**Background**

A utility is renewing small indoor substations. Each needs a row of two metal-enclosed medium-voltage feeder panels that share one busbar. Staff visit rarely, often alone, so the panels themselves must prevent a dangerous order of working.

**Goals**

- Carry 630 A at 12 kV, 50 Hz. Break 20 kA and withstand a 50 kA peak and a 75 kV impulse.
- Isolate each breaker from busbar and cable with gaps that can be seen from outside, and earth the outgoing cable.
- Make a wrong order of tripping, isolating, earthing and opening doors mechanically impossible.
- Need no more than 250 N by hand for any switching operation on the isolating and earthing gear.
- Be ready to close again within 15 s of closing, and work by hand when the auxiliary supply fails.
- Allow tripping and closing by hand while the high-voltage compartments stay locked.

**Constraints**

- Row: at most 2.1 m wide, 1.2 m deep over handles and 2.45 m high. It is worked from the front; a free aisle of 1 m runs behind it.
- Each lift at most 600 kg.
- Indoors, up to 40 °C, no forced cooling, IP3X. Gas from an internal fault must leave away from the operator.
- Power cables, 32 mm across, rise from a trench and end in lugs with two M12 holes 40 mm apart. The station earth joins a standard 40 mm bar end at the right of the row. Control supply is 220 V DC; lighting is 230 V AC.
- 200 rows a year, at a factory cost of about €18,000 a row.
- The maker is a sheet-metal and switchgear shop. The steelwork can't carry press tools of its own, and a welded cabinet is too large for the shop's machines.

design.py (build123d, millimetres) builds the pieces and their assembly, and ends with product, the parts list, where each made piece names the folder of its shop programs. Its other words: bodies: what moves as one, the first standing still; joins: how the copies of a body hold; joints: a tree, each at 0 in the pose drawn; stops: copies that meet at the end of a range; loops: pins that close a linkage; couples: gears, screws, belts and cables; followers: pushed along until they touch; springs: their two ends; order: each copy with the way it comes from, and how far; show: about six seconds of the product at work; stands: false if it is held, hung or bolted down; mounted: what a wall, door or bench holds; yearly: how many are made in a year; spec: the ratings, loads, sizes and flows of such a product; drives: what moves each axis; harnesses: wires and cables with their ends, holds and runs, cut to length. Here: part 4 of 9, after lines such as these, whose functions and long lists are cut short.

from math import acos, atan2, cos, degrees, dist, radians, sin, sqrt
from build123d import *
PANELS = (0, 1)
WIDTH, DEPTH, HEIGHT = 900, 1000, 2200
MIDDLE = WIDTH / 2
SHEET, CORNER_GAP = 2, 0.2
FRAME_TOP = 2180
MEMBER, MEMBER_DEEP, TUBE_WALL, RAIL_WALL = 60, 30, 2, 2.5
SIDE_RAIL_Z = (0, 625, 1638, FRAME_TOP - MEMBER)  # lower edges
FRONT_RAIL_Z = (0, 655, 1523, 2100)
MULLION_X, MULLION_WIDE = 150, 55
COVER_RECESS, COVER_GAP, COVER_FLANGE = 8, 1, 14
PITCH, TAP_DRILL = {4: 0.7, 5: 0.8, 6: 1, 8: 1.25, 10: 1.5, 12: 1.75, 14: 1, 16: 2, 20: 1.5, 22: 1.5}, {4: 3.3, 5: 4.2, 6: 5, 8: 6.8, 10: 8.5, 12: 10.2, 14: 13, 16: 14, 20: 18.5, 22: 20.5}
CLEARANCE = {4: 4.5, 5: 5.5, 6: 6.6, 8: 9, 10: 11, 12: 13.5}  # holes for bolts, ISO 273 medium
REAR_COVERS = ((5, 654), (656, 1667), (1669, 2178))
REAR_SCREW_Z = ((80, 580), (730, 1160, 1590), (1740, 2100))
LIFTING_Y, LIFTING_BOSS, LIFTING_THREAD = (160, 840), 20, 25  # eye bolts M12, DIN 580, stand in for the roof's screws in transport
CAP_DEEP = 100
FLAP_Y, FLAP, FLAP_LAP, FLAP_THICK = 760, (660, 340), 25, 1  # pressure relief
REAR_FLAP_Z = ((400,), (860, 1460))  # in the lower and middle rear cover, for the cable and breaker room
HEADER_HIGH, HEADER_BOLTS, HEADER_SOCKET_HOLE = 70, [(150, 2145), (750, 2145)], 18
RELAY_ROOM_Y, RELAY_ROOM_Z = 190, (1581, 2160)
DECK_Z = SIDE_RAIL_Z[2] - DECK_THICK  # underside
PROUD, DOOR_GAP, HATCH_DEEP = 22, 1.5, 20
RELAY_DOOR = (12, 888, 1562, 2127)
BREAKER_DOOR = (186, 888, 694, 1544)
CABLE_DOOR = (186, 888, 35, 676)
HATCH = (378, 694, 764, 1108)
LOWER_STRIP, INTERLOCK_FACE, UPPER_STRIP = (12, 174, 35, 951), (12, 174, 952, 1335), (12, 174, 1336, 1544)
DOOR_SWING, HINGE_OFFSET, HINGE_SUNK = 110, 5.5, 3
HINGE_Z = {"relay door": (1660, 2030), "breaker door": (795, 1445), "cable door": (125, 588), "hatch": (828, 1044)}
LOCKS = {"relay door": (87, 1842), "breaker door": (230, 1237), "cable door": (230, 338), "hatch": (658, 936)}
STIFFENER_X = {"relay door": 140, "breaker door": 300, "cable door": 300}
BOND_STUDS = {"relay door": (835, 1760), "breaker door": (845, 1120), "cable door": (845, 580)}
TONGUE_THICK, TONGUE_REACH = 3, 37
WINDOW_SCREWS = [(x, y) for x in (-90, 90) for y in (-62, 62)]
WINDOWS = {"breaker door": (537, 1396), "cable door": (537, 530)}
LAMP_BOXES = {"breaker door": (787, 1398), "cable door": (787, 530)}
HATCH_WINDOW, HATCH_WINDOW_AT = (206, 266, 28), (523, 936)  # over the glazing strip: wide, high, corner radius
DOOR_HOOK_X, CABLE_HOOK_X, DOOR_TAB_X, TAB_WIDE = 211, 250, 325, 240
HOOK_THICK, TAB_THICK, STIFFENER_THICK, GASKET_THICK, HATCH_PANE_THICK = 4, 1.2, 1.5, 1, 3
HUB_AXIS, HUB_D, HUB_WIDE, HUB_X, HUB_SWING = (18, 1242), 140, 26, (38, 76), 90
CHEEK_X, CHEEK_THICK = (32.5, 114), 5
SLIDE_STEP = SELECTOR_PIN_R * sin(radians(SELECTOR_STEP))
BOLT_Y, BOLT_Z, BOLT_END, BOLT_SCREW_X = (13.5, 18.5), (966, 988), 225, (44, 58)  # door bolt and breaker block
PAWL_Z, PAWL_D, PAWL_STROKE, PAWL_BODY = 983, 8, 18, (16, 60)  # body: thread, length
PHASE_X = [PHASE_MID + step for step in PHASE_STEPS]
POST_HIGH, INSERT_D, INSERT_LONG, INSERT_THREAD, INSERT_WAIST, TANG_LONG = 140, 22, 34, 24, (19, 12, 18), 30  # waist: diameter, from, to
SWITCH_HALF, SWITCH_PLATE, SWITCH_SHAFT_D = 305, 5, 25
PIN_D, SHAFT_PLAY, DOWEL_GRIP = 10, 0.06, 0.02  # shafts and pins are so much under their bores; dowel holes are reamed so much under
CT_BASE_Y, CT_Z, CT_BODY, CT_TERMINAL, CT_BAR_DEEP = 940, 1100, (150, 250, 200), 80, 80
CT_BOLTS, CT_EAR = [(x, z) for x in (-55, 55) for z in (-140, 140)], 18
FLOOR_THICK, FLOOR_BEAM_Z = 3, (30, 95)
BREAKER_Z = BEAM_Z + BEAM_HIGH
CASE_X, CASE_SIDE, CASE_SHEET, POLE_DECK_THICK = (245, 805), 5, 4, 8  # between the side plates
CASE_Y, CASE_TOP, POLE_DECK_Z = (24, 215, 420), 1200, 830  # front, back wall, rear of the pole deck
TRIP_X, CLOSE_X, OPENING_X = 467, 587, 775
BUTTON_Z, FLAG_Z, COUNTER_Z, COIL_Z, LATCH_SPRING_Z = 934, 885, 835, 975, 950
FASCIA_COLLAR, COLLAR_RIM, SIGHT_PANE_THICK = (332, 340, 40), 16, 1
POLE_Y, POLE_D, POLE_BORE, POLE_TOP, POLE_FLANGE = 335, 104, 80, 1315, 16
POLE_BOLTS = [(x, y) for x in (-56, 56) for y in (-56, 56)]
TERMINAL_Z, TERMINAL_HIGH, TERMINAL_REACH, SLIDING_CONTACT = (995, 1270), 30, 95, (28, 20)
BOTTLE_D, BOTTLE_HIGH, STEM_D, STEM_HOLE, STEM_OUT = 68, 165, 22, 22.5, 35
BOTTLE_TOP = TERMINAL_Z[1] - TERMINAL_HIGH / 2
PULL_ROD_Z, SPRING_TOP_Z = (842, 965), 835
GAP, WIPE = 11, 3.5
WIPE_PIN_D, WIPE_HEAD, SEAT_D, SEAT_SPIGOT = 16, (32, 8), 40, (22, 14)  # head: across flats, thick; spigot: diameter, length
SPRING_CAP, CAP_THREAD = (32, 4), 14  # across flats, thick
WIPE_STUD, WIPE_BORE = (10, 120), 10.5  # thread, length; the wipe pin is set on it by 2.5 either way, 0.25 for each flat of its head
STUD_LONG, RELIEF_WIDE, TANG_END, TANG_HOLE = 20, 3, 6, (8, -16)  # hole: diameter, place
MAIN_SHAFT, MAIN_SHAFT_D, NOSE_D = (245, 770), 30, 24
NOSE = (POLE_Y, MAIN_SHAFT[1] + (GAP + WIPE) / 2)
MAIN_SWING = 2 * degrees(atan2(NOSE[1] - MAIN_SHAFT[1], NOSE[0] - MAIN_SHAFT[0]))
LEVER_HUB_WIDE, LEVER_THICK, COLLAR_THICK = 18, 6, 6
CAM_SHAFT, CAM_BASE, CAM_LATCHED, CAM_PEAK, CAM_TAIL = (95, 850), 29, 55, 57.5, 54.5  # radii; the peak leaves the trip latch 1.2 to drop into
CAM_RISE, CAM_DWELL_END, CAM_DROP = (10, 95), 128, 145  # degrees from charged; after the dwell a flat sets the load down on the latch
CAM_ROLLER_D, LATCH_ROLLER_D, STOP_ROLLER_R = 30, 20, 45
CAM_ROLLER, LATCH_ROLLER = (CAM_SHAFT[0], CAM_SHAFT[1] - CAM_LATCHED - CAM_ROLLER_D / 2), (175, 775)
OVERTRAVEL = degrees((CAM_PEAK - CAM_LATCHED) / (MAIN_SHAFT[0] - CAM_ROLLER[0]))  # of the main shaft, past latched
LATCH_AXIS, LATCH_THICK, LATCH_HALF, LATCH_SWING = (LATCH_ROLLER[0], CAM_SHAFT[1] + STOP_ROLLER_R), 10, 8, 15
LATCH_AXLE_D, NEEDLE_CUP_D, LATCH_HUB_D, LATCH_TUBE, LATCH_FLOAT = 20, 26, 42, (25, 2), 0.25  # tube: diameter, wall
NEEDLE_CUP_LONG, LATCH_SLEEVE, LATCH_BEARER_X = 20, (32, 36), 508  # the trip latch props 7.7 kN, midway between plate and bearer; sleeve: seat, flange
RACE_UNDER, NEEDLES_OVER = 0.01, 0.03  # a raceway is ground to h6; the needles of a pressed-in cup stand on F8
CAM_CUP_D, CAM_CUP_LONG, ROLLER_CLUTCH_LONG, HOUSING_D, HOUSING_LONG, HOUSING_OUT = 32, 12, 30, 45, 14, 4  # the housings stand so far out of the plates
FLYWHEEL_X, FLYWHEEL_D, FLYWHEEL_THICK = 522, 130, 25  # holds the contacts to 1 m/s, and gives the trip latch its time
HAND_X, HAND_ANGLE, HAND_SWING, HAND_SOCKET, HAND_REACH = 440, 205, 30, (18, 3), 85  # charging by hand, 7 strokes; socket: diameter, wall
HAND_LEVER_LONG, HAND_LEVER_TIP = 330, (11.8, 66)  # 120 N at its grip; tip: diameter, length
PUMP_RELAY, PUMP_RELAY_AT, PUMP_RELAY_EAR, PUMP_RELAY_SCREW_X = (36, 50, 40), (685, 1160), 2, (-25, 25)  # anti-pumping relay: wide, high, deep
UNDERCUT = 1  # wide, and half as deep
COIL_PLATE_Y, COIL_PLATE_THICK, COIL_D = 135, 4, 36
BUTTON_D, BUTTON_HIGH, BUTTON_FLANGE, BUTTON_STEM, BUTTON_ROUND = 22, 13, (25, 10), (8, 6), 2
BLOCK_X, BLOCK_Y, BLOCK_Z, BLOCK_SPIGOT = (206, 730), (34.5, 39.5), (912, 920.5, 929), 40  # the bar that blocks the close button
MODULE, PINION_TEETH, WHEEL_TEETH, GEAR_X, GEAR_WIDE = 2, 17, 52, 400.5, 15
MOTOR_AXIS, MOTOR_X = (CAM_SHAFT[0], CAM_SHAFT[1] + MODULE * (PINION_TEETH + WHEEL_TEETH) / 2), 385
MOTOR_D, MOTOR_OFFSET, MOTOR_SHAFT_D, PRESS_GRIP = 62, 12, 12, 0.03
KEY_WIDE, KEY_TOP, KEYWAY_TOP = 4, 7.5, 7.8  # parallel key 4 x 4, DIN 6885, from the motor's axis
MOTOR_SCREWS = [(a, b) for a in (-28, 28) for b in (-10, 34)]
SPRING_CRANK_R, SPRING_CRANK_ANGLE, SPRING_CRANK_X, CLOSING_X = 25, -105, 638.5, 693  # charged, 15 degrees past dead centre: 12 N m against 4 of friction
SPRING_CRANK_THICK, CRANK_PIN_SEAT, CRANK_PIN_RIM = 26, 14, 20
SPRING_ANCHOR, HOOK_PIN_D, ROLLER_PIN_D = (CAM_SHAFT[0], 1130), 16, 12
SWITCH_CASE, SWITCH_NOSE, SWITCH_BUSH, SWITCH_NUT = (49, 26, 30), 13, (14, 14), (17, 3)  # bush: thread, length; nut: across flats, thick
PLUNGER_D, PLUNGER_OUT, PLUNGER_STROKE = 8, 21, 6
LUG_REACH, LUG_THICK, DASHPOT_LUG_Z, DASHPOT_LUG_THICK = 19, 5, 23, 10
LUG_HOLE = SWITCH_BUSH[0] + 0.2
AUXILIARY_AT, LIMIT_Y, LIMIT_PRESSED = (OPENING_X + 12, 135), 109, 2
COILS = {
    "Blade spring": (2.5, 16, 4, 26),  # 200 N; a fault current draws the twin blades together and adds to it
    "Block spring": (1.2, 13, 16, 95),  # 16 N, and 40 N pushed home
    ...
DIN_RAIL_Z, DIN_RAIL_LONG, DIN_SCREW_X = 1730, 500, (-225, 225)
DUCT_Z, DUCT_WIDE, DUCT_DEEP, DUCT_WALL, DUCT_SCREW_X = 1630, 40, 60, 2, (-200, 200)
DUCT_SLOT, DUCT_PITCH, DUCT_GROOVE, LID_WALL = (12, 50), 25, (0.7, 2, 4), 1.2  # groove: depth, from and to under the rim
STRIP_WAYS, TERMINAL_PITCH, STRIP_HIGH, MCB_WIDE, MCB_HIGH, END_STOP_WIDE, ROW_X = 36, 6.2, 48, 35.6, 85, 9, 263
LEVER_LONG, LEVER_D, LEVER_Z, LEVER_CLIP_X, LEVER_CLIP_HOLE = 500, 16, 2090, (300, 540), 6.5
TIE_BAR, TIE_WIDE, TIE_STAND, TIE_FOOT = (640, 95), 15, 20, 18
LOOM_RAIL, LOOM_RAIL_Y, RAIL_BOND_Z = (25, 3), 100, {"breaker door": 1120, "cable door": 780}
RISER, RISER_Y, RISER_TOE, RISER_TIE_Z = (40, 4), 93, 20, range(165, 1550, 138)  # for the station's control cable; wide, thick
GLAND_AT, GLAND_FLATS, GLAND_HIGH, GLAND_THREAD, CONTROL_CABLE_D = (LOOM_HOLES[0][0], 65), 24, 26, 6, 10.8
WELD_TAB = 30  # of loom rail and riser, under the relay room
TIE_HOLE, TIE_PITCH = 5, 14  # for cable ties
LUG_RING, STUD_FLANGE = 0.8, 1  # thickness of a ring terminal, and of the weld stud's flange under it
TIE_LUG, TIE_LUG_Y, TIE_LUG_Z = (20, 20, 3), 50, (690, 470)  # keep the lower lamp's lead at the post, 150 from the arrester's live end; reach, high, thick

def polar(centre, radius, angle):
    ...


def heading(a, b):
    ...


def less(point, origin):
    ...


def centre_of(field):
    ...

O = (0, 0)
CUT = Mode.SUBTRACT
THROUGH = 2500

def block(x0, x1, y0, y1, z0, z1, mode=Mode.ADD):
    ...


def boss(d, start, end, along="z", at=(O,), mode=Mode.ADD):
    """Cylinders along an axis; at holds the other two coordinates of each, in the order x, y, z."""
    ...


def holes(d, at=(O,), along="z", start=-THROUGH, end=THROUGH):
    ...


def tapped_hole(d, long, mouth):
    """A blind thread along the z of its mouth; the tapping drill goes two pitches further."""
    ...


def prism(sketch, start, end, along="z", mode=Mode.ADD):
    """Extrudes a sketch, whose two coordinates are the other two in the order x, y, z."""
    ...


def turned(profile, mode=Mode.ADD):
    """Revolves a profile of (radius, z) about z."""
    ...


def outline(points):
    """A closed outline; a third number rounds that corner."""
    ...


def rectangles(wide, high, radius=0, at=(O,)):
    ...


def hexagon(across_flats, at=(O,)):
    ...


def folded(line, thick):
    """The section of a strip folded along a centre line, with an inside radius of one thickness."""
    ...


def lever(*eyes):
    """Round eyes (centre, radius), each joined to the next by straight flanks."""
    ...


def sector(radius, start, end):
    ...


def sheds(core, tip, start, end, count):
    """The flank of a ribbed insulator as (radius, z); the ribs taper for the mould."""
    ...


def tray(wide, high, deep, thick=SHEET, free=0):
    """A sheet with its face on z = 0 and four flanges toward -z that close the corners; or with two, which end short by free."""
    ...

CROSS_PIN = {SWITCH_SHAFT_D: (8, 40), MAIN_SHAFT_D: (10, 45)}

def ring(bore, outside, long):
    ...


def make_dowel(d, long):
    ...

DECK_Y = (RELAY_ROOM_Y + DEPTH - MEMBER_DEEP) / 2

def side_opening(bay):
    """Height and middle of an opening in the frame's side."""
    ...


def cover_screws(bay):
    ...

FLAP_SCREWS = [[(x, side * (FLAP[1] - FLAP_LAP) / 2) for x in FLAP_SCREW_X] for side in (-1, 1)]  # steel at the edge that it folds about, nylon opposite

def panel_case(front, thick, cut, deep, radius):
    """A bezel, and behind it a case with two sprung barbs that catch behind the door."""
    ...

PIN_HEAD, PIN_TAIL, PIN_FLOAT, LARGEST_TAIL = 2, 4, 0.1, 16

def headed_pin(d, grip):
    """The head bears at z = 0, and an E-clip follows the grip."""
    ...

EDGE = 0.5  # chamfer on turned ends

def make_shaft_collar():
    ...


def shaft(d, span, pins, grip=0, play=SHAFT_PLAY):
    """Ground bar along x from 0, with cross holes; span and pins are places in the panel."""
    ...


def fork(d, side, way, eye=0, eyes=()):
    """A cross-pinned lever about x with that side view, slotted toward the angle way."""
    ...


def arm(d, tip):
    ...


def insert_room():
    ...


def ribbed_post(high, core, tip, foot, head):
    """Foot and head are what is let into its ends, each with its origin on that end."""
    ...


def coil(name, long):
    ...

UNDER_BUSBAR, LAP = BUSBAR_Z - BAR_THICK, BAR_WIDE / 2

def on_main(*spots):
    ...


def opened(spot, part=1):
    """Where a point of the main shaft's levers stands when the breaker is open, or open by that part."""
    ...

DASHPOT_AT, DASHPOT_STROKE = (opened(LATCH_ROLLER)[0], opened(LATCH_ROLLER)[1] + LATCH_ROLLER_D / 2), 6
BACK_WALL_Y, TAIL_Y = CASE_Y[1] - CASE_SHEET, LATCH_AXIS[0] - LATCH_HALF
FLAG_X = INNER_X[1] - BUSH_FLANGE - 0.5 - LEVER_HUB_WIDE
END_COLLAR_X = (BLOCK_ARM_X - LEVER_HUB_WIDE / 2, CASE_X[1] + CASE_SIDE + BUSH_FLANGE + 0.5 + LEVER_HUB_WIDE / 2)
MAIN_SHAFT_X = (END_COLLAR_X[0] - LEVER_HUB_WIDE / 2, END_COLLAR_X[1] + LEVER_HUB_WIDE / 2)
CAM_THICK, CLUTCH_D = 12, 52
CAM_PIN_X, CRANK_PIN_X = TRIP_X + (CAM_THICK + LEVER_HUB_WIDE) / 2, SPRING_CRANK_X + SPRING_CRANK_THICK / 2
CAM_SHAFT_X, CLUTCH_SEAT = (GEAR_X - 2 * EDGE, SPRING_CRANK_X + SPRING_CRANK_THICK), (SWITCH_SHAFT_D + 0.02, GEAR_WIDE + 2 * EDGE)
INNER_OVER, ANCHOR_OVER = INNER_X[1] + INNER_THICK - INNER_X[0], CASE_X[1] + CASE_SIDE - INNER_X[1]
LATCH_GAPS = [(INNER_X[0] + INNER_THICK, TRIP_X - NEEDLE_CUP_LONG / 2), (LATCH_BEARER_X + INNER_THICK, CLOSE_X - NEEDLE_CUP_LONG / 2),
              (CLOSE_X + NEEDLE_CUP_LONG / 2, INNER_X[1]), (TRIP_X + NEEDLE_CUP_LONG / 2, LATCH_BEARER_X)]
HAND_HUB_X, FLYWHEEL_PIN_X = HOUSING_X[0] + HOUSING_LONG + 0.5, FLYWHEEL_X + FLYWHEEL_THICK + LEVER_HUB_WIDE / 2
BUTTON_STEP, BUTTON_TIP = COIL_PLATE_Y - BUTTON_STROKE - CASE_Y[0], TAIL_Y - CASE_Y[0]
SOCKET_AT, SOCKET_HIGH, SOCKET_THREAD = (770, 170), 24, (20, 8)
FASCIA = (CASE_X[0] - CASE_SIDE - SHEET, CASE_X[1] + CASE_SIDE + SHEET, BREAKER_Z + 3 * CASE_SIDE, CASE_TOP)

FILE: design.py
def make_fascia_collar():
    """Closes the gap between fascia and door round the hatch."""
    wide, high, deep = FASCIA_COLLAR
    with BuildPart() as part:
        add(tray(wide, high, deep))
        prism(rectangles(wide - 2 * COLLAR_RIM, high - 2 * COLLAR_RIM, 6), -SHEET, 0, mode=CUT)
    return part.part


def make_sight_pane():
    with BuildPart() as part:
        prism(rectangles(CLOSE_X - TRIP_X + 32, 32, 4), -SIGHT_PANE_THICK, 0)
    return part.part


def make_breaker_socket():
    """M23 receptacle, IEC 61076-2."""
    with BuildPart() as part:
        prism(hexagon(25), 0, 4)
        boss(23, 0, SOCKET_HIGH)
        boss(SOCKET_THREAD[0], -SOCKET_THREAD[1], 0)
        holes(19, start=SOCKET_HIGH - 2)
    return part.part


def make_counter():
    return panel_case((32, 20), 2, (26, 14), 14, 2)


def button():
    """Origin on the fascia's back, z toward the rear; the step in its stem ends the stroke."""
    (flange, rim), (thick, thin) = BUTTON_FLANGE, BUTTON_STEM
    with BuildPart() as part:
        turned([(0, -BUTTON_HIGH), (BUTTON_D / 2, -BUTTON_HIGH, BUTTON_ROUND), (BUTTON_D / 2, 0), (flange / 2, 0), (flange / 2, rim), (thick / 2, rim),
                (thick / 2, BUTTON_STEP), (thin / 2, BUTTON_STEP), (thin / 2, BUTTON_TIP, BUTTON_ROUND), (0, BUTTON_TIP)])
    return part.part


def make_trip_button():
    return button()


def make_close_button():
    return button()


# ---------------------------------------------------------------- vacuum breaker: poles
def make_pole_shell():
    """Cast round the interrupter and both terminals."""
    outer, high = POLE_D / 2, POLE_TOP - POLE_DECK_Z
    lower, upper = [z - POLE_DECK_Z for z in TERMINAL_Z]
    under, seat = lower - TERMINAL_HIGH / 2, BOTTLE_TOP - POLE_DECK_Z
    with BuildPart() as part:
        turned([(0, 0), (outer, 0), *sheds(outer, outer + 10, 36, 126, 6), *sheds(outer, outer + 10, lower + 45, upper - 45, 6), (outer, high, 15), (0, high)])
        prism(rectangles(136, 136, 12), 0, POLE_FLANGE)
        for z in (lower, upper):
            prism(rectangles(76, 56, 10, [(0, z)]), 0, TERMINAL_REACH - 8, "y")
            add(pole_terminal().moved(Pos(0, 0, z)), mode=CUT)
        add(make_interrupter_bottle().moved(Pos(0, 0, seat) * Rot(180, 0, 0)), mode=CUT)
        turned([(0, 0), (POLE_BORE / 2, 0), (POLE_BORE / 2 - 3, under - 8, 6), (17, under - 8), (16, under), (0, under)], CUT)
        holes(STEM_HOLE)
        holes(9, POLE_BOLTS)
    return part.part


def pole_terminal():
    with BuildPart() as part:
        prism(outline([(-LAP, -28, 15), (LAP, -28, 15), (LAP, TERMINAL_REACH), (-LAP, TERMINAL_REACH)]), -TERMINAL_HIGH / 2, TERMINAL_HIGH / 2)
    return part.part


def make_upper_terminal():
    with BuildPart() as part:
        add(pole_terminal())
        holes(CLEARANCE[10])
        tapped_hole(12, INSERT_THREAD, Plane((0, TERMINAL_REACH, 0), z_dir=(0, -1, 0)))
    return part.part


def make_lower_terminal():
    with BuildPart() as part:
        add(make_upper_terminal())
        holes(STEM_HOLE)
        holes(SLIDING_CONTACT[0] - PRESS_GRIP, end=SLIDING_CONTACT[1] - TERMINAL_HIGH / 2)
    return part.part


def make_sliding_contact():
    return ring(STEM_D + 0.05, *SLIDING_CONTACT)


def make_interrupter_bottle():
    """The fixed stem's face is z = 0."""
    with BuildPart() as part:
        turned([(5, 0), (20, 0), (20, 8), (BOTTLE_D / 2, 8, 4), (BOTTLE_D / 2, BOTTLE_HIGH, 4), (STEM_D / 2 + 0.1, BOTTLE_HIGH), (STEM_D / 2 + 0.1, BOTTLE_HIGH - 40), (0, BOTTLE_HIGH - 40), (0, 25), (5, 25)])
    return part.part


def make_interrupter_stem():
    with BuildPart() as part:
        boss(STEM_D, BOTTLE_HIGH - 40, BOTTLE_HIGH + STEM_OUT)
        holes(10, start=BOTTLE_HIGH + STEM_OUT - 25)
    return part.part


CONTACT_ROD_LONG = BOTTLE_TOP - BOTTLE_HIGH - STEM_OUT - PULL_ROD_Z[1]
SPRING_SEAT_Z = NOSE[1] + NOSE_D / 2
CONTACT_SPRING_LONG = SPRING_TOP_Z - SPRING_SEAT_Z - COLLAR_THICK
WIPE_PIN_LONG, WIPE_SHOULDER = SPRING_TOP_Z - NOSE[1] + NOSE_D / 2 + WIPE, SPRING_CAP[1] - STUD_LONG


def relief(d):
    return round(d - 1.5 * PITCH[d], 1)


def stud(d, shoulder):
    """A threaded end above a shoulder, with a relief for the threading tool."""
    turned([(0, shoulder), (relief(d) / 2, shoulder), (relief(d) / 2, shoulder + RELIEF_WIDE), (d / 2, shoulder + RELIEF_WIDE),
            (d / 2, shoulder + STUD_LONG - 2 * EDGE), (d / 2 - 2 * EDGE, shoulder + STUD_LONG), (0, shoulder + STUD_LONG)])


def make_contact_rod():
    with BuildPart() as part:
        turned([(0, -TANG_LONG), (STEM_D / 2, -TANG_LONG, TANG_END), (STEM_D / 2, CONTACT_ROD_LONG), (0, CONTACT_ROD_LONG)])
        holes(TANG_HOLE[0], [(0, TANG_HOLE[1])], "x")  # the resin runs through it and keys the rod
        stud(10, CONTACT_ROD_LONG)
    return part.part


def make_pull_rod():
    return ribbed_post(PULL_ROD_Z[1] - PULL_ROD_Z[0], 21, 32, insert_room(), make_contact_rod())


def make_wipe_pin():
    """The lever's nose takes up the wipe before it strikes the head and parts the contacts. With seat, spring and cap it is a cartridge,
    which is screwed along the pull rod's stud until the wipe is right, and locked by a nut under the head; gap and force then are right too."""
    end = -WIPE_PIN_LONG - WIPE_HEAD[1]
    with BuildPart() as part:
        prism(hexagon(WIPE_HEAD[0]), end, -WIPE_PIN_LONG)
        boss(WIPE_PIN_D - 2 * SHAFT_PLAY, -WIPE_PIN_LONG, WIPE_SHOULDER)
        stud(CAP_THREAD, WIPE_SHOULDER)
        holes(WIPE_STUD[0])
        holes(WIPE_BORE, start=end + STUD_LONG)
    return part.part


def make_spring_cap():
    with BuildPart() as part:
        prism(hexagon(SPRING_CAP[0]), 0, SPRING_CAP[1])
        boss(SEAT_SPIGOT[0], WIPE_SHOULDER, 0)
        holes(CAP_THREAD)
    return part.part


def make_wipe_stud():
    return make_dowel(*WIPE_STUD)


def make_spring_seat():
    with BuildPart() as part:
        boss(SEAT_D, 0, COLLAR_THICK)
        boss(SEAT_SPIGOT[0], 0, COLLAR_THICK + SEAT_SPIGOT[1])
        holes(WIPE_PIN_D)
    return part.part


def make_contact_spring():
    return coil("Contact spring", CONTACT_SPRING_LONG)


# ---------------------------------------------------------------- vacuum breaker: spring drive
MAIN_PIN_X = [*END_COLLAR_X, *PHASE_X, TRIP_X, OPENING_X, FLAG_X + LEVER_HUB_WIDE / 2]
SPRING_PIN = polar(CAM_SHAFT, SPRING_CRANK_R, SPRING_CRANK_ANGLE)
LOBE_AT, LOBE_R = polar(CAM_SHAFT, 36, SPRING_CRANK_ANGLE + 180), 14

HOOK_GROOVE = [CLOSING_X - SPRING_CRANK_X + side * (COILS["Closing spring"][0] + 1) / 2 for side in (-1, 1)]
CRANK_PIN_LONG, LATCH_SPRING_LONG = HOOK_GROOVE[1] + 3, BACK_WALL_Y - LATCH_AXIS[0] - LATCH_HALF
HOOKED = {"Closing spring": dist(SPRING_PIN, SPRING_ANCHOR) + HOOK_PIN_D, "Opening spring": dist(CAM_ROLLER, SPRING_ANCHOR) + (HOOK_PIN_D + ROLLER_PIN_D) / 2}  # inside the hooks
LATCHES = {  # reach of the prop, the angles of its end, bore
    "Trip latch": (dist(LATCH_AXIS, LATCH_ROLLER) - LATCH_ROLLER_D / 2, (-94, -86), LATCH_SLEEVE[0]),
    "Close latch": (LATCH_AXIS[0] - CAM_SHAFT[0] - LATCH_ROLLER_D / 2, (174, 183), LATCH_SLEEVE[0]),
}


def make_main_shaft():
    return shaft(MAIN_SHAFT_D, MAIN_SHAFT_X, MAIN_PIN_X, DOWEL_GRIP)


def make_pole_lever():
    with BuildSketch() as side:
        add(lever((O, 25), (*on_main(NOSE), 5.5)))
        with Locations(*on_main(NOSE)):
            Circle(NOSE_D / 2)
    return fork(MAIN_SHAFT_D, side.sketch, 0)


def make_roller_arm():
    return fork(MAIN_SHAFT_D, arm(MAIN_SHAFT_D, *on_main(CAM_ROLLER)), 180, ROLLER_PIN_D, on_main(CAM_ROLLER, LATCH_ROLLER))


def make_cam_roller():
    return ring(ROLLER_PIN_D, CAM_ROLLER_D, LEVER_HUB_WIDE - 0.4)


def make_latch_roller():
    return ring(ROLLER_PIN_D, LATCH_ROLLER_D, LEVER_HUB_WIDE - 0.4)


def make_close_block():
    """Outside the working position the door bolt pushes it behind the close button's flange; the trip button stays free. Origin: its nose's lower front edge."""
    (start, end), (low, waist, top), free = BLOCK_X, BLOCK_Z, BUTTON_FLANGE[0] / 2 + 1.5
    with BuildPart() as part:
        block(0, end + BLOCK_SPIGOT - start, 0, BLOCK_Y[1] - BLOCK_Y[0], 0, waist - low)
        for left, right in ((FASCIA[0] + SHEET, TRIP_X - free - 2 * SLIDE_STEP), (TRIP_X + free, CLOSE_X - free), (CLOSE_X + free, end)):
            block(left - start, right - start, 0, BLOCK_Y[1] - BLOCK_Y[0], 0, top - low)
    return part.part


def make_block_spring():
    return coil("Block spring", CASE_X[1] - BLOCK_X[1])


def make_blocking_arm():
    """While the breaker is closed, its tip stands before the end of the interlock's bolt."""
    with BuildPart() as part:
        prism(lever((O, 26), (*on_main((sum(BOLT_Y) / 2, sum(BOLT_Z) / 2)), 12)), 0, CASE_SIDE, "x")
        holes(MAIN_SHAFT_D + 0.3, along="x")
    return part.part


def make_position_flag():
    """Covers the right sight hole while the breaker is closed."""
    (y, z), = on_main((CASE_Y[0] + 6, FLAG_Z))
    with BuildPart() as part:
        prism(outline([(0, -14), (0, 14), (y + 22, 14, 10), (y + 22, z + 10), (y + 6, z + 10), (y + 6, -14, 10)]), -SHEET, 0, "x")
        boss(52, -SHEET, 0, "x")
        prism(folded([(-SHEET / 2, y + 8), (-SHEET / 2, y + SHEET / 2), (CLOSE_X - 11 - FLAG_X, y + SHEET / 2)], SHEET), z - 10, z + 10)
        holes(MAIN_SHAFT_D + 0.3, along="x")
    return part.part


def make_cam_shaft():
    """Needles and clutch rollers run straight on it."""
    seat, long = CLUTCH_SEAT
    with BuildPart() as part:
        add(shaft(SWITCH_SHAFT_D, CAM_SHAFT_X, [CAM_PIN_X, FLYWHEEL_PIN_X, CLOSE_X], play=RACE_UNDER))
        boss(seat, 2 * EDGE, long, "x")
        holes(CROSS_PIN[SWITCH_SHAFT_D][0], [(CRANK_PIN_X - CAM_SHAFT_X[0], 0)], "y")
    return part.part


def make_cam_bearing():
    return ring(SWITCH_SHAFT_D + NEEDLES_OVER, CAM_CUP_D, CAM_CUP_LONG)


def make_roller_clutch():
    """One drives the cam shaft from the charging socket; the other is its right bearing, and keeps it from running back."""
    return ring(SWITCH_SHAFT_D + NEEDLES_OVER, CAM_CUP_D, ROLLER_CLUTCH_LONG)


def make_charging_socket():
    d, wall = HAND_SOCKET
    return ring(d - 2 * wall, d, HAND_REACH - HOUSING_D / 2)


def make_charging_lever():
    (tip, long), edge = HAND_LEVER_TIP, 2 * EDGE
    with BuildPart() as part:
        turned([(0, 0), (LEVER_D / 2 - edge, 0), (LEVER_D / 2, edge), (LEVER_D / 2, HAND_LEVER_LONG - long), (tip / 2, HAND_LEVER_LONG - long),
                (tip / 2, HAND_LEVER_LONG - edge), (tip / 2 - edge, HAND_LEVER_LONG), (0, HAND_LEVER_LONG)])
    return part.part


def make_flywheel():
    with BuildPart() as part:
        boss(FLYWHEEL_D, 0, FLYWHEEL_THICK, "x")
        holes(SWITCH_SHAFT_D + 1, along="x")
    return part.part


def cam_flank(part):
    """The point of the cam that touches the roller at that part of the closing stroke, with its overtravel; the main shaft turns evenly with the cam."""
    def roller(part):
        centre = opened(CAM_ROLLER, 1 - part * (1 + OVERTRAVEL / MAIN_SWING))
        return polar(O, dist(CAM_SHAFT, centre), heading(CAM_SHAFT, centre) + CAM_RISE[0] + part * (CAM_RISE[1] - CAM_RISE[0]))

    return polar(roller(part), CAM_ROLLER_D / 2, heading(roller(part - 0.01), roller(part + 0.01)) + 90)


def make_closing_cam():
    flank = [cam_flank(k / 12) for k in range(13)]
    nose = [polar(O, radius, turn - 90) for radius, turn in ((2 * CAM_PEAK, CAM_DWELL_END), (CAM_PEAK, CAM_DWELL_END), (CAM_TAIL, CAM_DROP))]
    with BuildPart() as part:
        with BuildSketch(Plane.YZ) as side:
            with BuildLine():
                Spline(flank)
                Polyline(flank[-1], *nose, O, polar(O, CAM_BASE - 1, CAM_RISE[0] - 110), flank[0])
            make_face()
            Circle(CAM_BASE)
            Circle(CAM_PEAK, mode=Mode.INTERSECT)
            fillet(side.vertices().sort_by_distance((*polar(O, CAM_BASE, CAM_DROP - 90), 0))[0], 7)
        extrude(amount=CAM_THICK / 2, both=True)
        add(make_shaft_collar().moved(Pos(CAM_PIN_X - TRIP_X, 0, 0)))
        holes(SWITCH_SHAFT_D, along="x")
        fillet(part.edges().sort_by_distance((CAM_THICK / 2, CROSS_PIN[SWITCH_SHAFT_D][1] / 2, 0))[0], 2 * EDGE)
    return part.part


def make_stop_arm():
    return fork(SWITCH_SHAFT_D, arm(SWITCH_SHAFT_D, (0, STOP_ROLLER_R)), 90, ROLLER_PIN_D, [(0, STOP_ROLLER_R)])


def make_spring_crank():
    """The lobe opposite its pin works the motor's limit switch."""
    pin = less(SPRING_PIN, CAM_SHAFT)
    with BuildPart() as part:
        prism(lever((pin, 15), (O, 23), (less(LOBE_AT, CAM_SHAFT), LOBE_R)), -SPRING_CRANK_THICK / 2, SPRING_CRANK_THICK / 2, "x")
        holes(SWITCH_SHAFT_D, along="x")
        holes(CRANK_PIN_SEAT, [pin], "x")
        holes(CROSS_PIN[SWITCH_SHAFT_D][0], along="y")
    return part.part


def make_crank_pin():
    seat, rim = (CRANK_PIN_SEAT + PRESS_GRIP) / 2, CRANK_PIN_RIM / 2
    with BuildPart() as part:
        turned([(0, 0), (seat - EDGE, 0), (seat, 2 * EDGE), (seat, SPRING_CRANK_THICK), (rim, SPRING_CRANK_THICK), (rim, CRANK_PIN_LONG), (0, CRANK_PIN_LONG)])
        add(ring(HOOK_PIN_D, CRANK_PIN_RIM, HOOK_GROOVE[1] - HOOK_GROOVE[0]).moved(Pos(0, 0, HOOK_GROOVE[0])), mode=CUT)
    return part.part


def hooked_coil(name):
    """An extension spring along z, with a cross-over hook at each end; its lengths count from the middle of the hooks' wire."""
    wire, outside, *_ = COILS[name]
    radius, long = (outside - wire) / 2, HOOKED[name] + wire
    with BuildPart() as part:
        with BuildLine(Plane.XZ):
            Line((radius, 2 * radius), (0, 2 * radius))
            CenterArc((0, radius), radius, 90, 280)
        with BuildSketch(Plane((radius, 0, 2 * radius), z_dir=(1, 0, 0))):
            Circle(wire / 2)
        hook = sweep()
        add(hook.moved(Pos(0, 0, long) * Rot(0, 180, 0)))
        add(coil(name, long - 4 * radius).moved(Pos(0, 0, 2 * radius)))
        block(-outside, outside, -outside, outside, 0, long, Mode.INTERSECT)  # drawn over its fitted length only
    return part.part


def make_closing_spring():
    return hooked_coil("Closing spring")


def make_opening_spring():
    return hooked_coil("Opening spring")


def latch(reach, angles, bore):
    """A prop whose end is an arc about the axle, and a tail for coil, button and return spring."""
    spigot = LATCH_SPRING_Z - LATCH_AXIS[1]
    with BuildPart() as part:
        with BuildSketch(Plane.YZ) as side:
            add([sector(reach, *angles), lever((O, 14), (polar(O, reach - 12, sum(angles) / 2), 4))])
            add([rectangles(2 * LATCH_HALF, 96, 4, [(0, 44)]), rectangles(2 * LATCH_HALF, 5, 1, [(6, spigot)])])
            Circle(LATCH_HUB_D / 2)
            fillet([corner for corner in side.vertices() if Vector(corner).length < LATCH_HUB_D / 2 + 0.1], 4)
            fillet(side.vertices().sort_by_distance((LATCH_HALF, spigot, 0))[:2], 0.6)
            Circle(bore / 2, mode=CUT)
        extrude(amount=LATCH_THICK / 2, both=True)
    return part.part


def make_trip_latch():
    return latch(*LATCHES["Trip latch"])


def make_close_latch():
    return latch(*LATCHES["Close latch"])


def make_latch_sleeve():
    """Pressed into a latch as far as its flange; it holds the needle cup over its whole length."""
    (seat, flange), half = LATCH_SLEEVE, NEEDLE_CUP_LONG / 2
    bore, seat = (NEEDLE_CUP_D - PRESS_GRIP) / 2, (seat + PRESS_GRIP) / 2
    with BuildPart() as part:
        turned([(bore, -half), (flange / 2, -half), (flange / 2, -LATCH_THICK / 2), (seat, -LATCH_THICK / 2), (seat, half - 2 * EDGE), (seat - EDGE, half), (bore + EDGE, half), (bore, half - EDGE)])
    return part.part


def make_needle_bearing():
    return ring(LATCH_AXLE_D + NEEDLES_OVER, NEEDLE_CUP_D, NEEDLE_CUP_LONG)


def make_latch_axle():
    """The grinding wheel runs out into a round undercut at the head."""
    with BuildPart() as part:
        add(headed_pin(LATCH_AXLE_D, INNER_OVER))
        boss(LATCH_AXLE_D - RACE_UNDER, 0, INNER_OVER + PIN_FLOAT)
        root, mouth = (LATCH_AXLE_D - UNDERCUT) / 2, LATCH_AXLE_D / 2 + PIN_HEAD + UNDERCUT
        with BuildSketch(Plane.XZ):
            with Locations(((root + mouth) / 2, UNDERCUT / 2)):
                SlotOverall(mouth - root, UNDERCUT)
        revolve(axis=Axis.Z, mode=CUT)
    return part.part


def latch_spacer(start, end):
    d, wall = LATCH_TUBE
    return ring(d - 2 * wall, d, end - start - 2 * LATCH_FLOAT)


def make_outer_latch_spacer():
    return latch_spacer(*LATCH_GAPS[0])


def make_inner_latch_spacer():
    return latch_spacer(*LATCH_GAPS[1])


def make_spring_anchor():
    return headed_pin(HOOK_PIN_D, ANCHOR_OVER)


def make_latch_spring():
    return coil("Latch spring", LATCH_SPRING_LONG)


def gear(teeth):
    """Involute teeth at 20 degrees, the first on +x."""
    pitch = MODULE * teeth / 2
    base, root, tip = pitch * cos(radians(20)), pitch - 1.25 * MODULE, pitch + MODULE

    def involute(radius):
        return degrees(sqrt((radius / base) ** 2 - 1) - acos(base / radius))

    radii = (max(base, root + 0.2), pitch, tip)
    half = [90 / teeth - degrees(0.05 / pitch) + involute(pitch) - involute(r) for r in radii]
    with BuildPart() as part:
        with BuildSketch() as tooth:
            with BuildLine():
                for side in (-1, 1):
                    ThreePointArc(*[polar(O, r, side * a) for r, a in zip(radii, half)])
                Line(polar(O, tip, -half[2]), polar(O, tip, half[2]))
                Polyline(*[polar(O, r, side * half[0]) for r, side in ((radii[0], -1), (root - 1, -1), (root - 1, 1), (radii[0], 1))])
            make_face()
            add([tooth.sketch_local.rotate(Axis.Z, k * 360 / teeth) for k in range(1, teeth)])
            Circle(root)
        extrude(amount=GEAR_WIDE)
    return part.part


def make_charging_wheel():
    with BuildPart() as part:
        add(gear(WHEEL_TEETH))
        holes(CLUTCH_D - PRESS_GRIP)
    return part.part


def make_motor_pinion():
    with BuildPart() as part:
        add(gear(PINION_TEETH))
        holes(MOTOR_SHAFT_D - PRESS_GRIP)
        block(0, KEYWAY_TOP, -KEY_WIDE / 2, KEY_WIDE / 2, 0, GEAR_WIDE, CUT)
    return part.part


def make_one_way_clutch():
    return ring(SWITCH_SHAFT_D, CLUTCH_D, GEAR_WIDE)


def make_motor_case():
    with BuildPart() as part:
        prism(rectangles(70, 70, 6, [(0, MOTOR_OFFSET)]), -45, 0)
        boss(MOTOR_D, -132, -45, at=[(0, MOTOR_OFFSET)])
        holes(MOTOR_SHAFT_D + 0.1, start=-15)
        holes(5, MOTOR_SCREWS, start=-12)
    return part.part


def make_motor_shaft():
    with BuildPart() as part:
        boss(MOTOR_SHAFT_D, -15, GEAR_X + GEAR_WIDE - MOTOR_X)
        block(0, KEY_TOP, -KEY_WIDE / 2, KEY_WIDE / 2, GEAR_X - MOTOR_X + 1.5, GEAR_X + GEAR_WIDE - MOTOR_X - 1.5)
    return part.part


def make_coil_body():
    with BuildPart() as part:
        turned([(4.05, -11), (11, -11), (11, 0), (COIL_D / 2, 0), (COIL_D / 2, 55), (0, 55), (0, 45), (4.05, 45)])
    return part.part


def make_coil_plunger():
    with BuildPart() as part:
        turned([(0, COIL_PLATE_Y - TAIL_Y), (4, COIL_PLATE_Y - TAIL_Y, 3), (4, 45), (0, 45)])
    return part.part


def make_antipump_relay():
    wide, high, deep = PUMP_RELAY
    with BuildPart() as part:
        prism(rectangles(wide, high, 2), 0, deep)
        prism(lever(*[((x, 0), 7) for x in PUMP_RELAY_SCREW_X]), 0, PUMP_RELAY_EAR)
        holes(CLEARANCE[4], [(x, 0) for x in PUMP_RELAY_SCREW_X])
    return part.part


def make_dashpot_lug():
    """Carries the auxiliary switch too; origin on the dashpot's axis."""
    switch, wall = less(AUXILIARY_AT, (OPENING_X, DASHPOT_AT[0])), CASE_X[1] - OPENING_X
    with BuildPart() as part:
        prism(outline([(-20, -22, 8), (-2, -55, 8), (wall, -55), (wall, 30), (-20, 22, 8)]), 0, DASHPOT_LUG_THICK)
        holes(20)
        holes(LUG_HOLE, [switch])
    return part.part


def make_dashpot_body():
    """Screwed down into its lug as far as the hexagon; the nose is the breaker's open stop."""
    seat = DASHPOT_LUG_Z + DASHPOT_LUG_THICK
    with BuildPart() as part:
        boss(16, 0, DASHPOT_LUG_Z)
        boss(20, DASHPOT_LUG_Z, 70)
        prism(hexagon(24), seat, seat + 8)
        holes(8.1, end=seat)
    return part.part


def make_dashpot_rod():
    with BuildPart() as part:
        boss(8, -DASHPOT_STROKE, 22)
    return part.part


# ---------------------------------------------------------------- position switches; z points from the case along the plunger
def make_switch_case():
    long, wide, deep = SWITCH_CASE
    with BuildPart() as part:
        prism(rectangles(long, wide, 2, [(SWITCH_NOSE - long / 2, 0)]), -deep, 0)
        boss(SWITCH_BUSH[0], 0, SWITCH_BUSH[1])
        holes(PLUNGER_D + 0.1, start=-PLUNGER_STROKE)
    return part.part


def make_switch_plunger():
    with BuildPart() as part:
        boss(PLUNGER_D, 0, PLUNGER_OUT - PLUNGER_D / 2)
        with Locations((0, 0, PLUNGER_OUT - PLUNGER_D / 2)):
            Sphere(PLUNGER_D / 2)
    return part.part


def make_switch_nut():
    with BuildPart() as part:
        prism(hexagon(SWITCH_NUT[0]), 0, SWITCH_NUT[1])
        holes(SWITCH_BUSH[0])
    return part.part


def make_switch_lug():
    half = SWITCH_CASE[1] / 2
    with BuildPart() as part:
        prism(outline([(-half, -half, 6), (LUG_REACH, -half), (LUG_REACH, half), (-half, half, 6)]), 0, LUG_THICK)
        holes(LUG_HOLE)
    return part.part


# ---------------------------------------------------------------- what the looms are tied to
TIE_LEG = (TIE_BAR[0] - TIE_WIDE) / 2
LOOM_RAIL_X, RAIL_BOND_X = WIDTH - MEMBER_DEEP - LOOM_RAIL[0] / 2, WIDTH - MEMBER_DEEP - 6


def make_tie_bar():
    """Stands on two cranked feet at z = 0."""
    (long, high), top, half = TIE_BAR, TIE_STAND - SHEET / 2, SHEET / 2
    with BuildPart() as part:
        prism(folded([(-TIE_WIDE / 2, top), (high, top), (high, half), (high + TIE_FOOT, half)], SHEET), -long / 2, long / 2, "x")
        prism(rectangles(long - 2 * TIE_WIDE, 2 * high, 10, [(0, high + TIE_WIDE / 2)]), 0, TIE_STAND, mode=CUT)
    return part.part


def make_tie_lug():
    """Welded to the right front post by its edge at x = 0."""
    reach, high, thick = TIE_LUG
    with BuildPart() as part:
        prism(outline([(0, -high / 2), (0, high / 2), (-reach, high / 2, 4), (-reach, -high / 2, 4)]), -thick, 0)
        holes(TIE_HOLE, [(-reach / 2, 0)])
    return part.part


def make_cable_riser():
    """Stands between floor and relay room; its foot is tapped for the gland, whose axis is the origin."""
    wide, thick = RISER
    half, upright, top = thick / 2, RISER_Y + thick / 2 - GLAND_AT[1], RELAY_ROOM_Z[0] - FLOOR_THICK - thick / 2
    with BuildPart() as part:
        prism(folded([(-RISER_TOE, half), (upright, half), (upright, top), (upright + WELD_TAB, top)], thick), -wide / 2, wide / 2, "x")
        holes(20, end=thick)
    return part.part


def make_cable_gland():
    """Gland M20 x 1.5, EN 62444, drawn shut on its cable."""
    with BuildPart() as part:
        turned([(0, -GLAND_THREAD), (10, -GLAND_THREAD), (10, 10), (11.5, 10), (11.5, GLAND_HIGH, 5), (0, GLAND_HIGH)])
        for start, end in ((0, 5), (9, 19)):
            prism(hexagon(GLAND_FLATS), start, end)
        holes(CONTROL_CABLE_D)
    return part.part


def make_loom_rail():
    """Runs down from the relay room, back over the beams, and up to the transformers' beam; origin under its front face."""
    wide, thick = LOOM_RAIL
    half, rear, top = thick / 2, CT_BASE_Y - LOOM_RAIL_Y - thick / 2, RELAY_ROOM_Z[0] - BREAKER_Z - thick / 2
    with BuildPart() as part:
        prism(folded([(WELD_TAB, top), (half, top), (half, half), (rear, half), (rear, CT_Z + CT_BOLTS[0][1] + 10 - BREAKER_Z)], thick), -wide / 2, wide / 2, "x")
        holes(5, [(RAIL_BOND_X - LOOM_RAIL_X, z - BREAKER_Z) for z in RAIL_BOND_Z.values()], "y", end=thick)
    return part.part


# ---------------------------------------------------------------- relay room; z points from its back wall to the door
RAIL_HIGH = 7.5


def make_terminal_rail():
    """DIN rail 35 x 7.5, EN 60715."""
    with BuildPart() as part:
        prism(folded([(-17.5, 7), (-13, 7), (-13, 0.5), (13, 0.5), (13, 7), (17.5, 7)], 1), -DIN_RAIL_LONG / 2, DIN_RAIL_LONG / 2, "x")
        with BuildSketch():
            with GridLocations(25, 0, DIN_RAIL_LONG // 25 - 1, 1):
                SlotOverall(15, 5.3)
        extrude(amount=1, mode=CUT)
    return part.part


def rail_device(wide, high, shoulder, nose, deep):
    """From x = 0 along the rail, with a DIN foot."""
    with BuildPart() as part:
        block(0, wide, -high / 2, high / 2, 2, RAIL_HIGH + shoulder)
        block(0, wide, -nose / 2, nose / 2, 2, RAIL_HIGH + deep)
        prism(outline([(-18, 0), (18, 0), (18, 3), (16.8, 5.5), (16.8, RAIL_HIGH), (-16.8, RAIL_HIGH), (-16.8, 5.5), (-18, 3)]), 0, wide, "x", CUT)
        block(0, wide, -17.6, 17.6, RAIL_HIGH - 1.2, RAIL_HIGH, CUT)
    return part.part


def make_terminal_strip():
    ways = [(k + 0.5) * TERMINAL_PITCH for k in range(STRIP_WAYS)]
    with BuildPart() as part:
        add(rail_device(STRIP_WAYS * TERMINAL_PITCH, STRIP_HIGH, 31, 33, 42))
        holes(4, [(x, y) for x in ways for y in (-10, 10)], start=RAIL_HIGH + 34)
        for side in (-1, 1):
            prism(rectangles(4, 7, at=[(x, 25) for x in ways]), *sorted((side * 16, side * 24)), "y", CUT)
    return part.part


def make_control_breaker():
    with BuildPart() as part:
        add(rail_device(MCB_WIDE, MCB_HIGH, 44, 45, 68))
        block(3, MCB_WIDE - 3, 2, 9, RAIL_HIGH + 68, RAIL_HIGH + 77)
        for side in (-1, 1):
            prism(rectangles(9, 8, at=[(MCB_WIDE * k / 4, 32) for k in (1, 3)]), *sorted((side * 34, side * 43)), "y", CUT)
    return part.part


def make_end_stop():
    return rail_device(END_STOP_WIDE, 46, 20, 24, 30)


def duct_outline():
    """The lid snaps into a groove under each rim."""
    half, (deep, near, far) = DUCT_WIDE / 2, DUCT_GROOVE
    flank = [(half, 0), (half, DUCT_DEEP - far), (half - deep, DUCT_DEEP - near - deep), (half, DUCT_DEEP - near), (half, DUCT_DEEP)]
    return outline([*flank, *[(-y, z) for y, z in flank[::-1]]])


def make_wiring_duct():
    half, inside = DIN_RAIL_LONG // 2, DUCT_WIDE / 2 - DUCT_WALL
    with BuildPart() as part:
        prism(duct_outline(), -half, half, "x")
        block(-half, half, -inside, inside, DUCT_WALL, DUCT_DEEP, CUT)
        prism(rectangles(*DUCT_SLOT, at=[(x, DUCT_DEEP - DUCT_SLOT[1] / 2) for x in range(DUCT_PITCH - half, half, DUCT_PITCH)]), -DUCT_WIDE, DUCT_WIDE, "y", CUT)
        holes(4.5, [(x, 0) for x in DUCT_SCREW_X], end=DUCT_WALL)
    return part.part


def make_duct_lid():
    half, outside = DIN_RAIL_LONG / 2, DUCT_WIDE / 2 + LID_WALL
    with BuildPart() as part:
        block(-half, half, -outside, outside, DUCT_DEEP - DUCT_GROOVE[2], DUCT_DEEP + LID_WALL)
        prism(duct_outline(), -half, half, "x", CUT)
    return part.part


LEVER_OFF_WALL = 16


def make_lever_clip():
    """Its split arrowhead snaps into the wall."""
    shank, behind_wall = LEVER_CLIP_HOLE / 2 - 0.1, -SHEET - 0.2
    with BuildPart() as part:
        block(-8, 8, -10, 10, 0, LEVER_OFF_WALL + 6)
        holes(LEVER_D, [(0, LEVER_OFF_WALL)], "x")
        block(-8, 8, 0.6 - LEVER_D / 2, LEVER_D / 2 - 0.6, 2, THROUGH, CUT)
        turned([(0, 0), (shank, 0), (shank, behind_wall), (shank + 0.4, behind_wall), (shank - 1, -7), (0, -7)])
        block(-1, 1, -10, 10, -7, 0, CUT)
    return part.part


# ---------------------------------------------------------------- where the copies stand
RIGHT, LEFT, REAR, FRONT, UP, DOWN = (1, 0, 0), (-1, 0, 0), (0, 1, 0), (0, -1, 0), (0, 0, 1), (0, 0, -1)
SPOTS = {}  # piece: [(panel, role, place in that panel)]


def facing(x, y, z, way, across=None):
    """A place whose z axis points that way; across is its x axis."""
    return Plane((x, y, z), across or {RIGHT: REAR, LEFT: FRONT}.get(way, RIGHT), way).location


def on_front(spot, proud=PROUD):
    return facing(spot[0], -proud, spot[1], FRONT)


def behind(spots, grip):
    """The far side of what a fastener grips."""
    return [spot * Pos(0, 0, -grip) * Rot(180, 0, 0) for spot in spots]


def place(piece, spots, role=None, panels=PANELS):
    SPOTS.setdefault(piece, []).extend((k, role or piece, spot) for k in panels for spot in (spots if isinstance(spots, list) else [spots]))


def bolt(role, size, spots, grip=None, washer=False, panels=PANELS, nut="Washer nut"):
    """Hexagon bolts, with conical washers on copper and resin, and with nuts where they don't end in a tapped hole."""
    place(f"{'Washer bolt' if washer else 'Bolt'} {size}", spots, role, panels)
    if grip:
        place(f"{nut} {size.partition('x')[0]}", behind(spots, grip), f"{role} nuts", panels)


def earth_stud(role, spot):
    place("Weld stud M6x16", spot, f"{role} earth stud")
    place("Nut M6", spot * Pos(0, 0, STUD_FLANGE + LUG_RING), f"{role} earth nut")


def copies(piece, shape):
    return [Pos(k * WIDTH, 0, 0) * spot * shape for k, _, spot in SPOTS[piece]]


COVER_SCREWS, SMALL_SCREWS = "Tapping screw 6.3x16", "Tapping screw 4.2x9.5"

# frame
POST_X = (MEMBER_DEEP / 2, WIDTH - MEMBER_DEEP / 2)
for x, hand, turn in zip(POST_X, ("left", "right"), (0, 180)):
    place("Front post", Pos(x, MEMBER / 2, 0) * Rot(0, 0, turn), f"{hand} front post")
    place("Rear post", Pos(x, DEPTH - MEMBER / 2, 0) * Rot(0, 0, turn), f"{hand} rear post")
    place("Lifting boss", [Pos(x, y, SIDE_RAIL_Z[-1]) for y in LIFTING_Y], f"{hand} bosses")
    for z in SIDE_RAIL_Z:
        place("Roof rail" if z == SIDE_RAIL_Z[-1] else "Side rail", facing(x, MEMBER, z + MEMBER / 2, REAR, LEFT), f"{hand} rails")
for z in FRONT_RAIL_Z:
    place({FRONT_RAIL_Z[1]: "Middle rail", FRONT_RAIL_Z[3]: "Header rail"}.get(z, "Cross rail"), facing(MEMBER_DEEP, MEMBER_DEEP / 2, z + MEMBER / 2, RIGHT), "front rails")
place("Cross rail", [facing(MEMBER_DEEP, DEPTH - MEMBER_DEEP / 2, z + MEMBER / 2, RIGHT) for z in SIDE_RAIL_Z], "rear rails")
place("Lower mullion", Pos(MULLION_X, 0, FRONT_RAIL_Z[0] + MEMBER), "mullions")
place("Upper mullion", Pos(MULLION_X, 0, FRONT_RAIL_Z[1] + MEMBER), "mullions")
place("Post pad", Pos(CHEEK_X[0], MEMBER, HUB_AXIS[1]))
place("Pawl bracket", Pos(DOOR_HOOK_X, 0, PAWL_Z))
place("Loom rail", Pos(LOOM_RAIL_X, LOOM_RAIL_Y, BREAKER_Z))
place("Tie lug", [on_front((WIDTH - MEMBER_DEEP, z), -TIE_LUG_Y) for z in TIE_LUG_Z])
place("Cable riser", Pos(*GLAND_AT, FLOOR_THICK))
place("Cable gland", Pos(*GLAND_AT, FLOOR_THICK + RISER[1]))
place("Latch keeper", on_front((MEMBER_DEEP, LOCKS["relay door"][1]), 0))
place("Floor", Pos(MIDDLE, DEPTH / 2, 0))
place("Relay box", facing(MIDDLE, RELAY_ROOM_Y, sum(RELAY_ROOM_Z) / 2, REAR))
place("Deck", facing(MIDDLE, DECK_Y, DECK_Z, DOWN))
place("Lower strip", on_front(centre_of(LOWER_STRIP)), "strips")
place("Upper strip", on_front(centre_of(UPPER_STRIP)), "strips")

# the two ends and the wall between the panels
END_COVERS = ("Lower end cover", "Middle end cover", "Upper end cover")
PARTITIONS = ("Lower partition", "Middle partition", "Busbar partition")
ENDS = ((COVER_RECESS, LEFT), (WIDTH - COVER_RECESS, RIGHT))
for bay, sheet in enumerate(END_COVERS):
    high, level = side_opening(bay)
    for k, side, piece, kind in ((0, 0, sheet, "end"), (1, 1, sheet if bay else "Earth end cover", "end"), (1, 0, PARTITIONS[bay], "partition")):
        x, way = ENDS[side]
        seat = facing(x, DEPTH / 2, level, way)
        place(piece, seat, f"{kind} covers", [k])
        place(COVER_SCREWS, [seat * Pos(*spot) for spot in cover_screws(bay)], f"{kind} screws", [k])
        place("Cover strip", [seat * Rot(0, 0, turn) * Pos(0, -high / 2, -SHEET) for turn in (0, 180)], f"{('left', 'right')[side]} cover strips", [k])

# rear, roof and header
for sheet, span in zip(("Lower rear cover", "Middle rear cover", "Upper rear cover"), REAR_COVERS):
    place(sheet, facing(MIDDLE, DEPTH + SHEET, sum(span) / 2, REAR, LEFT), "rear covers")
place(COVER_SCREWS, [facing(x, DEPTH + SHEET, z, REAR) for x in POST_X for row in REAR_SCREW_Z for z in row], "rear screws")
place("Roof", Pos(MIDDLE, DEPTH / 2, FRAME_TOP))
place("Roof screw", [Pos(x, y, FRAME_TOP + SHEET) for x in POST_X for y in LIFTING_Y], "roof screws")
place("Roof cap", Pos(MIDDLE, CAP_DEEP / 2, HEIGHT))
for role, seats in (("roof flap", [Pos(MIDDLE, FLAP_Y, FRAME_TOP + SHEET)]), ("rear flap", [facing(MIDDLE, DEPTH + SHEET, z, REAR, LEFT) for row in REAR_FLAP_Z for z in row])):
    place("Relief flap", seats, role)
    for screw, row in zip((COVER_SCREWS, "Nylon screw"), FLAP_SCREWS):
        place(screw, [seat * Pos(*spot, FLAP_THICK) for seat in seats for spot in row], f"{role} screws")
place("Header", on_front((MIDDLE, HEIGHT - HEADER_HIGH / 2)))
place("Weld bush", behind([on_front(spot) for spot in HEADER_BOLTS], SHEET))
bolt("header bolts", "M6x16", behind([on_front(spot, 0) for spot in HEADER_BOLTS], TUBE_WALL))

# doors with their hinges and locks
DOORS = {"relay door": RELAY_DOOR, "breaker door": BREAKER_DOOR, "cable door": CABLE_DOOR, "hatch": HATCH}
HINGE_AXIS = {door: (field[1] + HINGE_OFFSET, HINGE_SUNK - PROUD) for door, field in DOORS.items()} | {"hatch": (HATCH[0] - HINGE_OFFSET, HINGE_SUNK - PROUD - HATCH_DEEP)}

for door, field in DOORS.items():
    small = door == "hatch"
    kind, proud, grip = ("Hatch", PROUD + HATCH_DEEP, HATCH_DEEP + SHEET) if small else ("Door", PROUD, PROUD + RAIL_WALL)
    lock, hinges = on_front(LOCKS[door], proud), [Pos(*HINGE_AXIS[door], z) for z in HINGE_Z[door]]
    place(door.capitalize(), on_front(centre_of(field), proud), door)
    place(f"{kind} hinge pin", hinges, f"{door} pins")
    place(f"{kind} hinge socket", hinges, f"{door} sockets")
    place("Hatch rose" if small else "Lock rose", lock, f"{door} rose")
    place("Ring nut", lock * Pos(0, 0, -SHEET) * Rot(0, 0, 30), f"{door} rose nut")
    place(f"{kind} handle", lock, f"{door} handle")
    place("Lock tongue", lock * Pos(0, 0, -grip) * Rot(0, 0, 180 * small), f"{door} tongue")
    place("Button screw M5x10", behind([lock], grip + TONGUE_THICK), f"{door} tongue screw")
    if not small:
        place(f"{door.capitalize()} seal", on_front(centre_of(field)), f"{door} seal")
        place("Door stiffener", on_front((STIFFENER_X[door], centre_of(field)[1]), PROUD - SHEET), f"{door} stiffener")
        earth_stud(door, *behind([on_front(BOND_STUDS[door])], SHEET))
for door in WINDOWS:
    window = on_front(WINDOWS[door])
    place("Window gasket", window, f"{door} gasket")
    place("Window pane", window * Pos(0, 0, GASKET_THICK), f"{door} pane")
    place("Window frame", window, f"{door} window")
    place(SMALL_SCREWS, behind([window * Pos(*spot) for spot in WINDOW_SCREWS], SHEET), f"{door} window screws")
    for piece in ("Lamp box", "Lamp box rocker"):
        place(piece, on_front(LAMP_BOXES[door]), f"{door} lamp")
place("Glazing strip", on_front(HATCH_WINDOW_AT, PROUD + HATCH_DEEP))
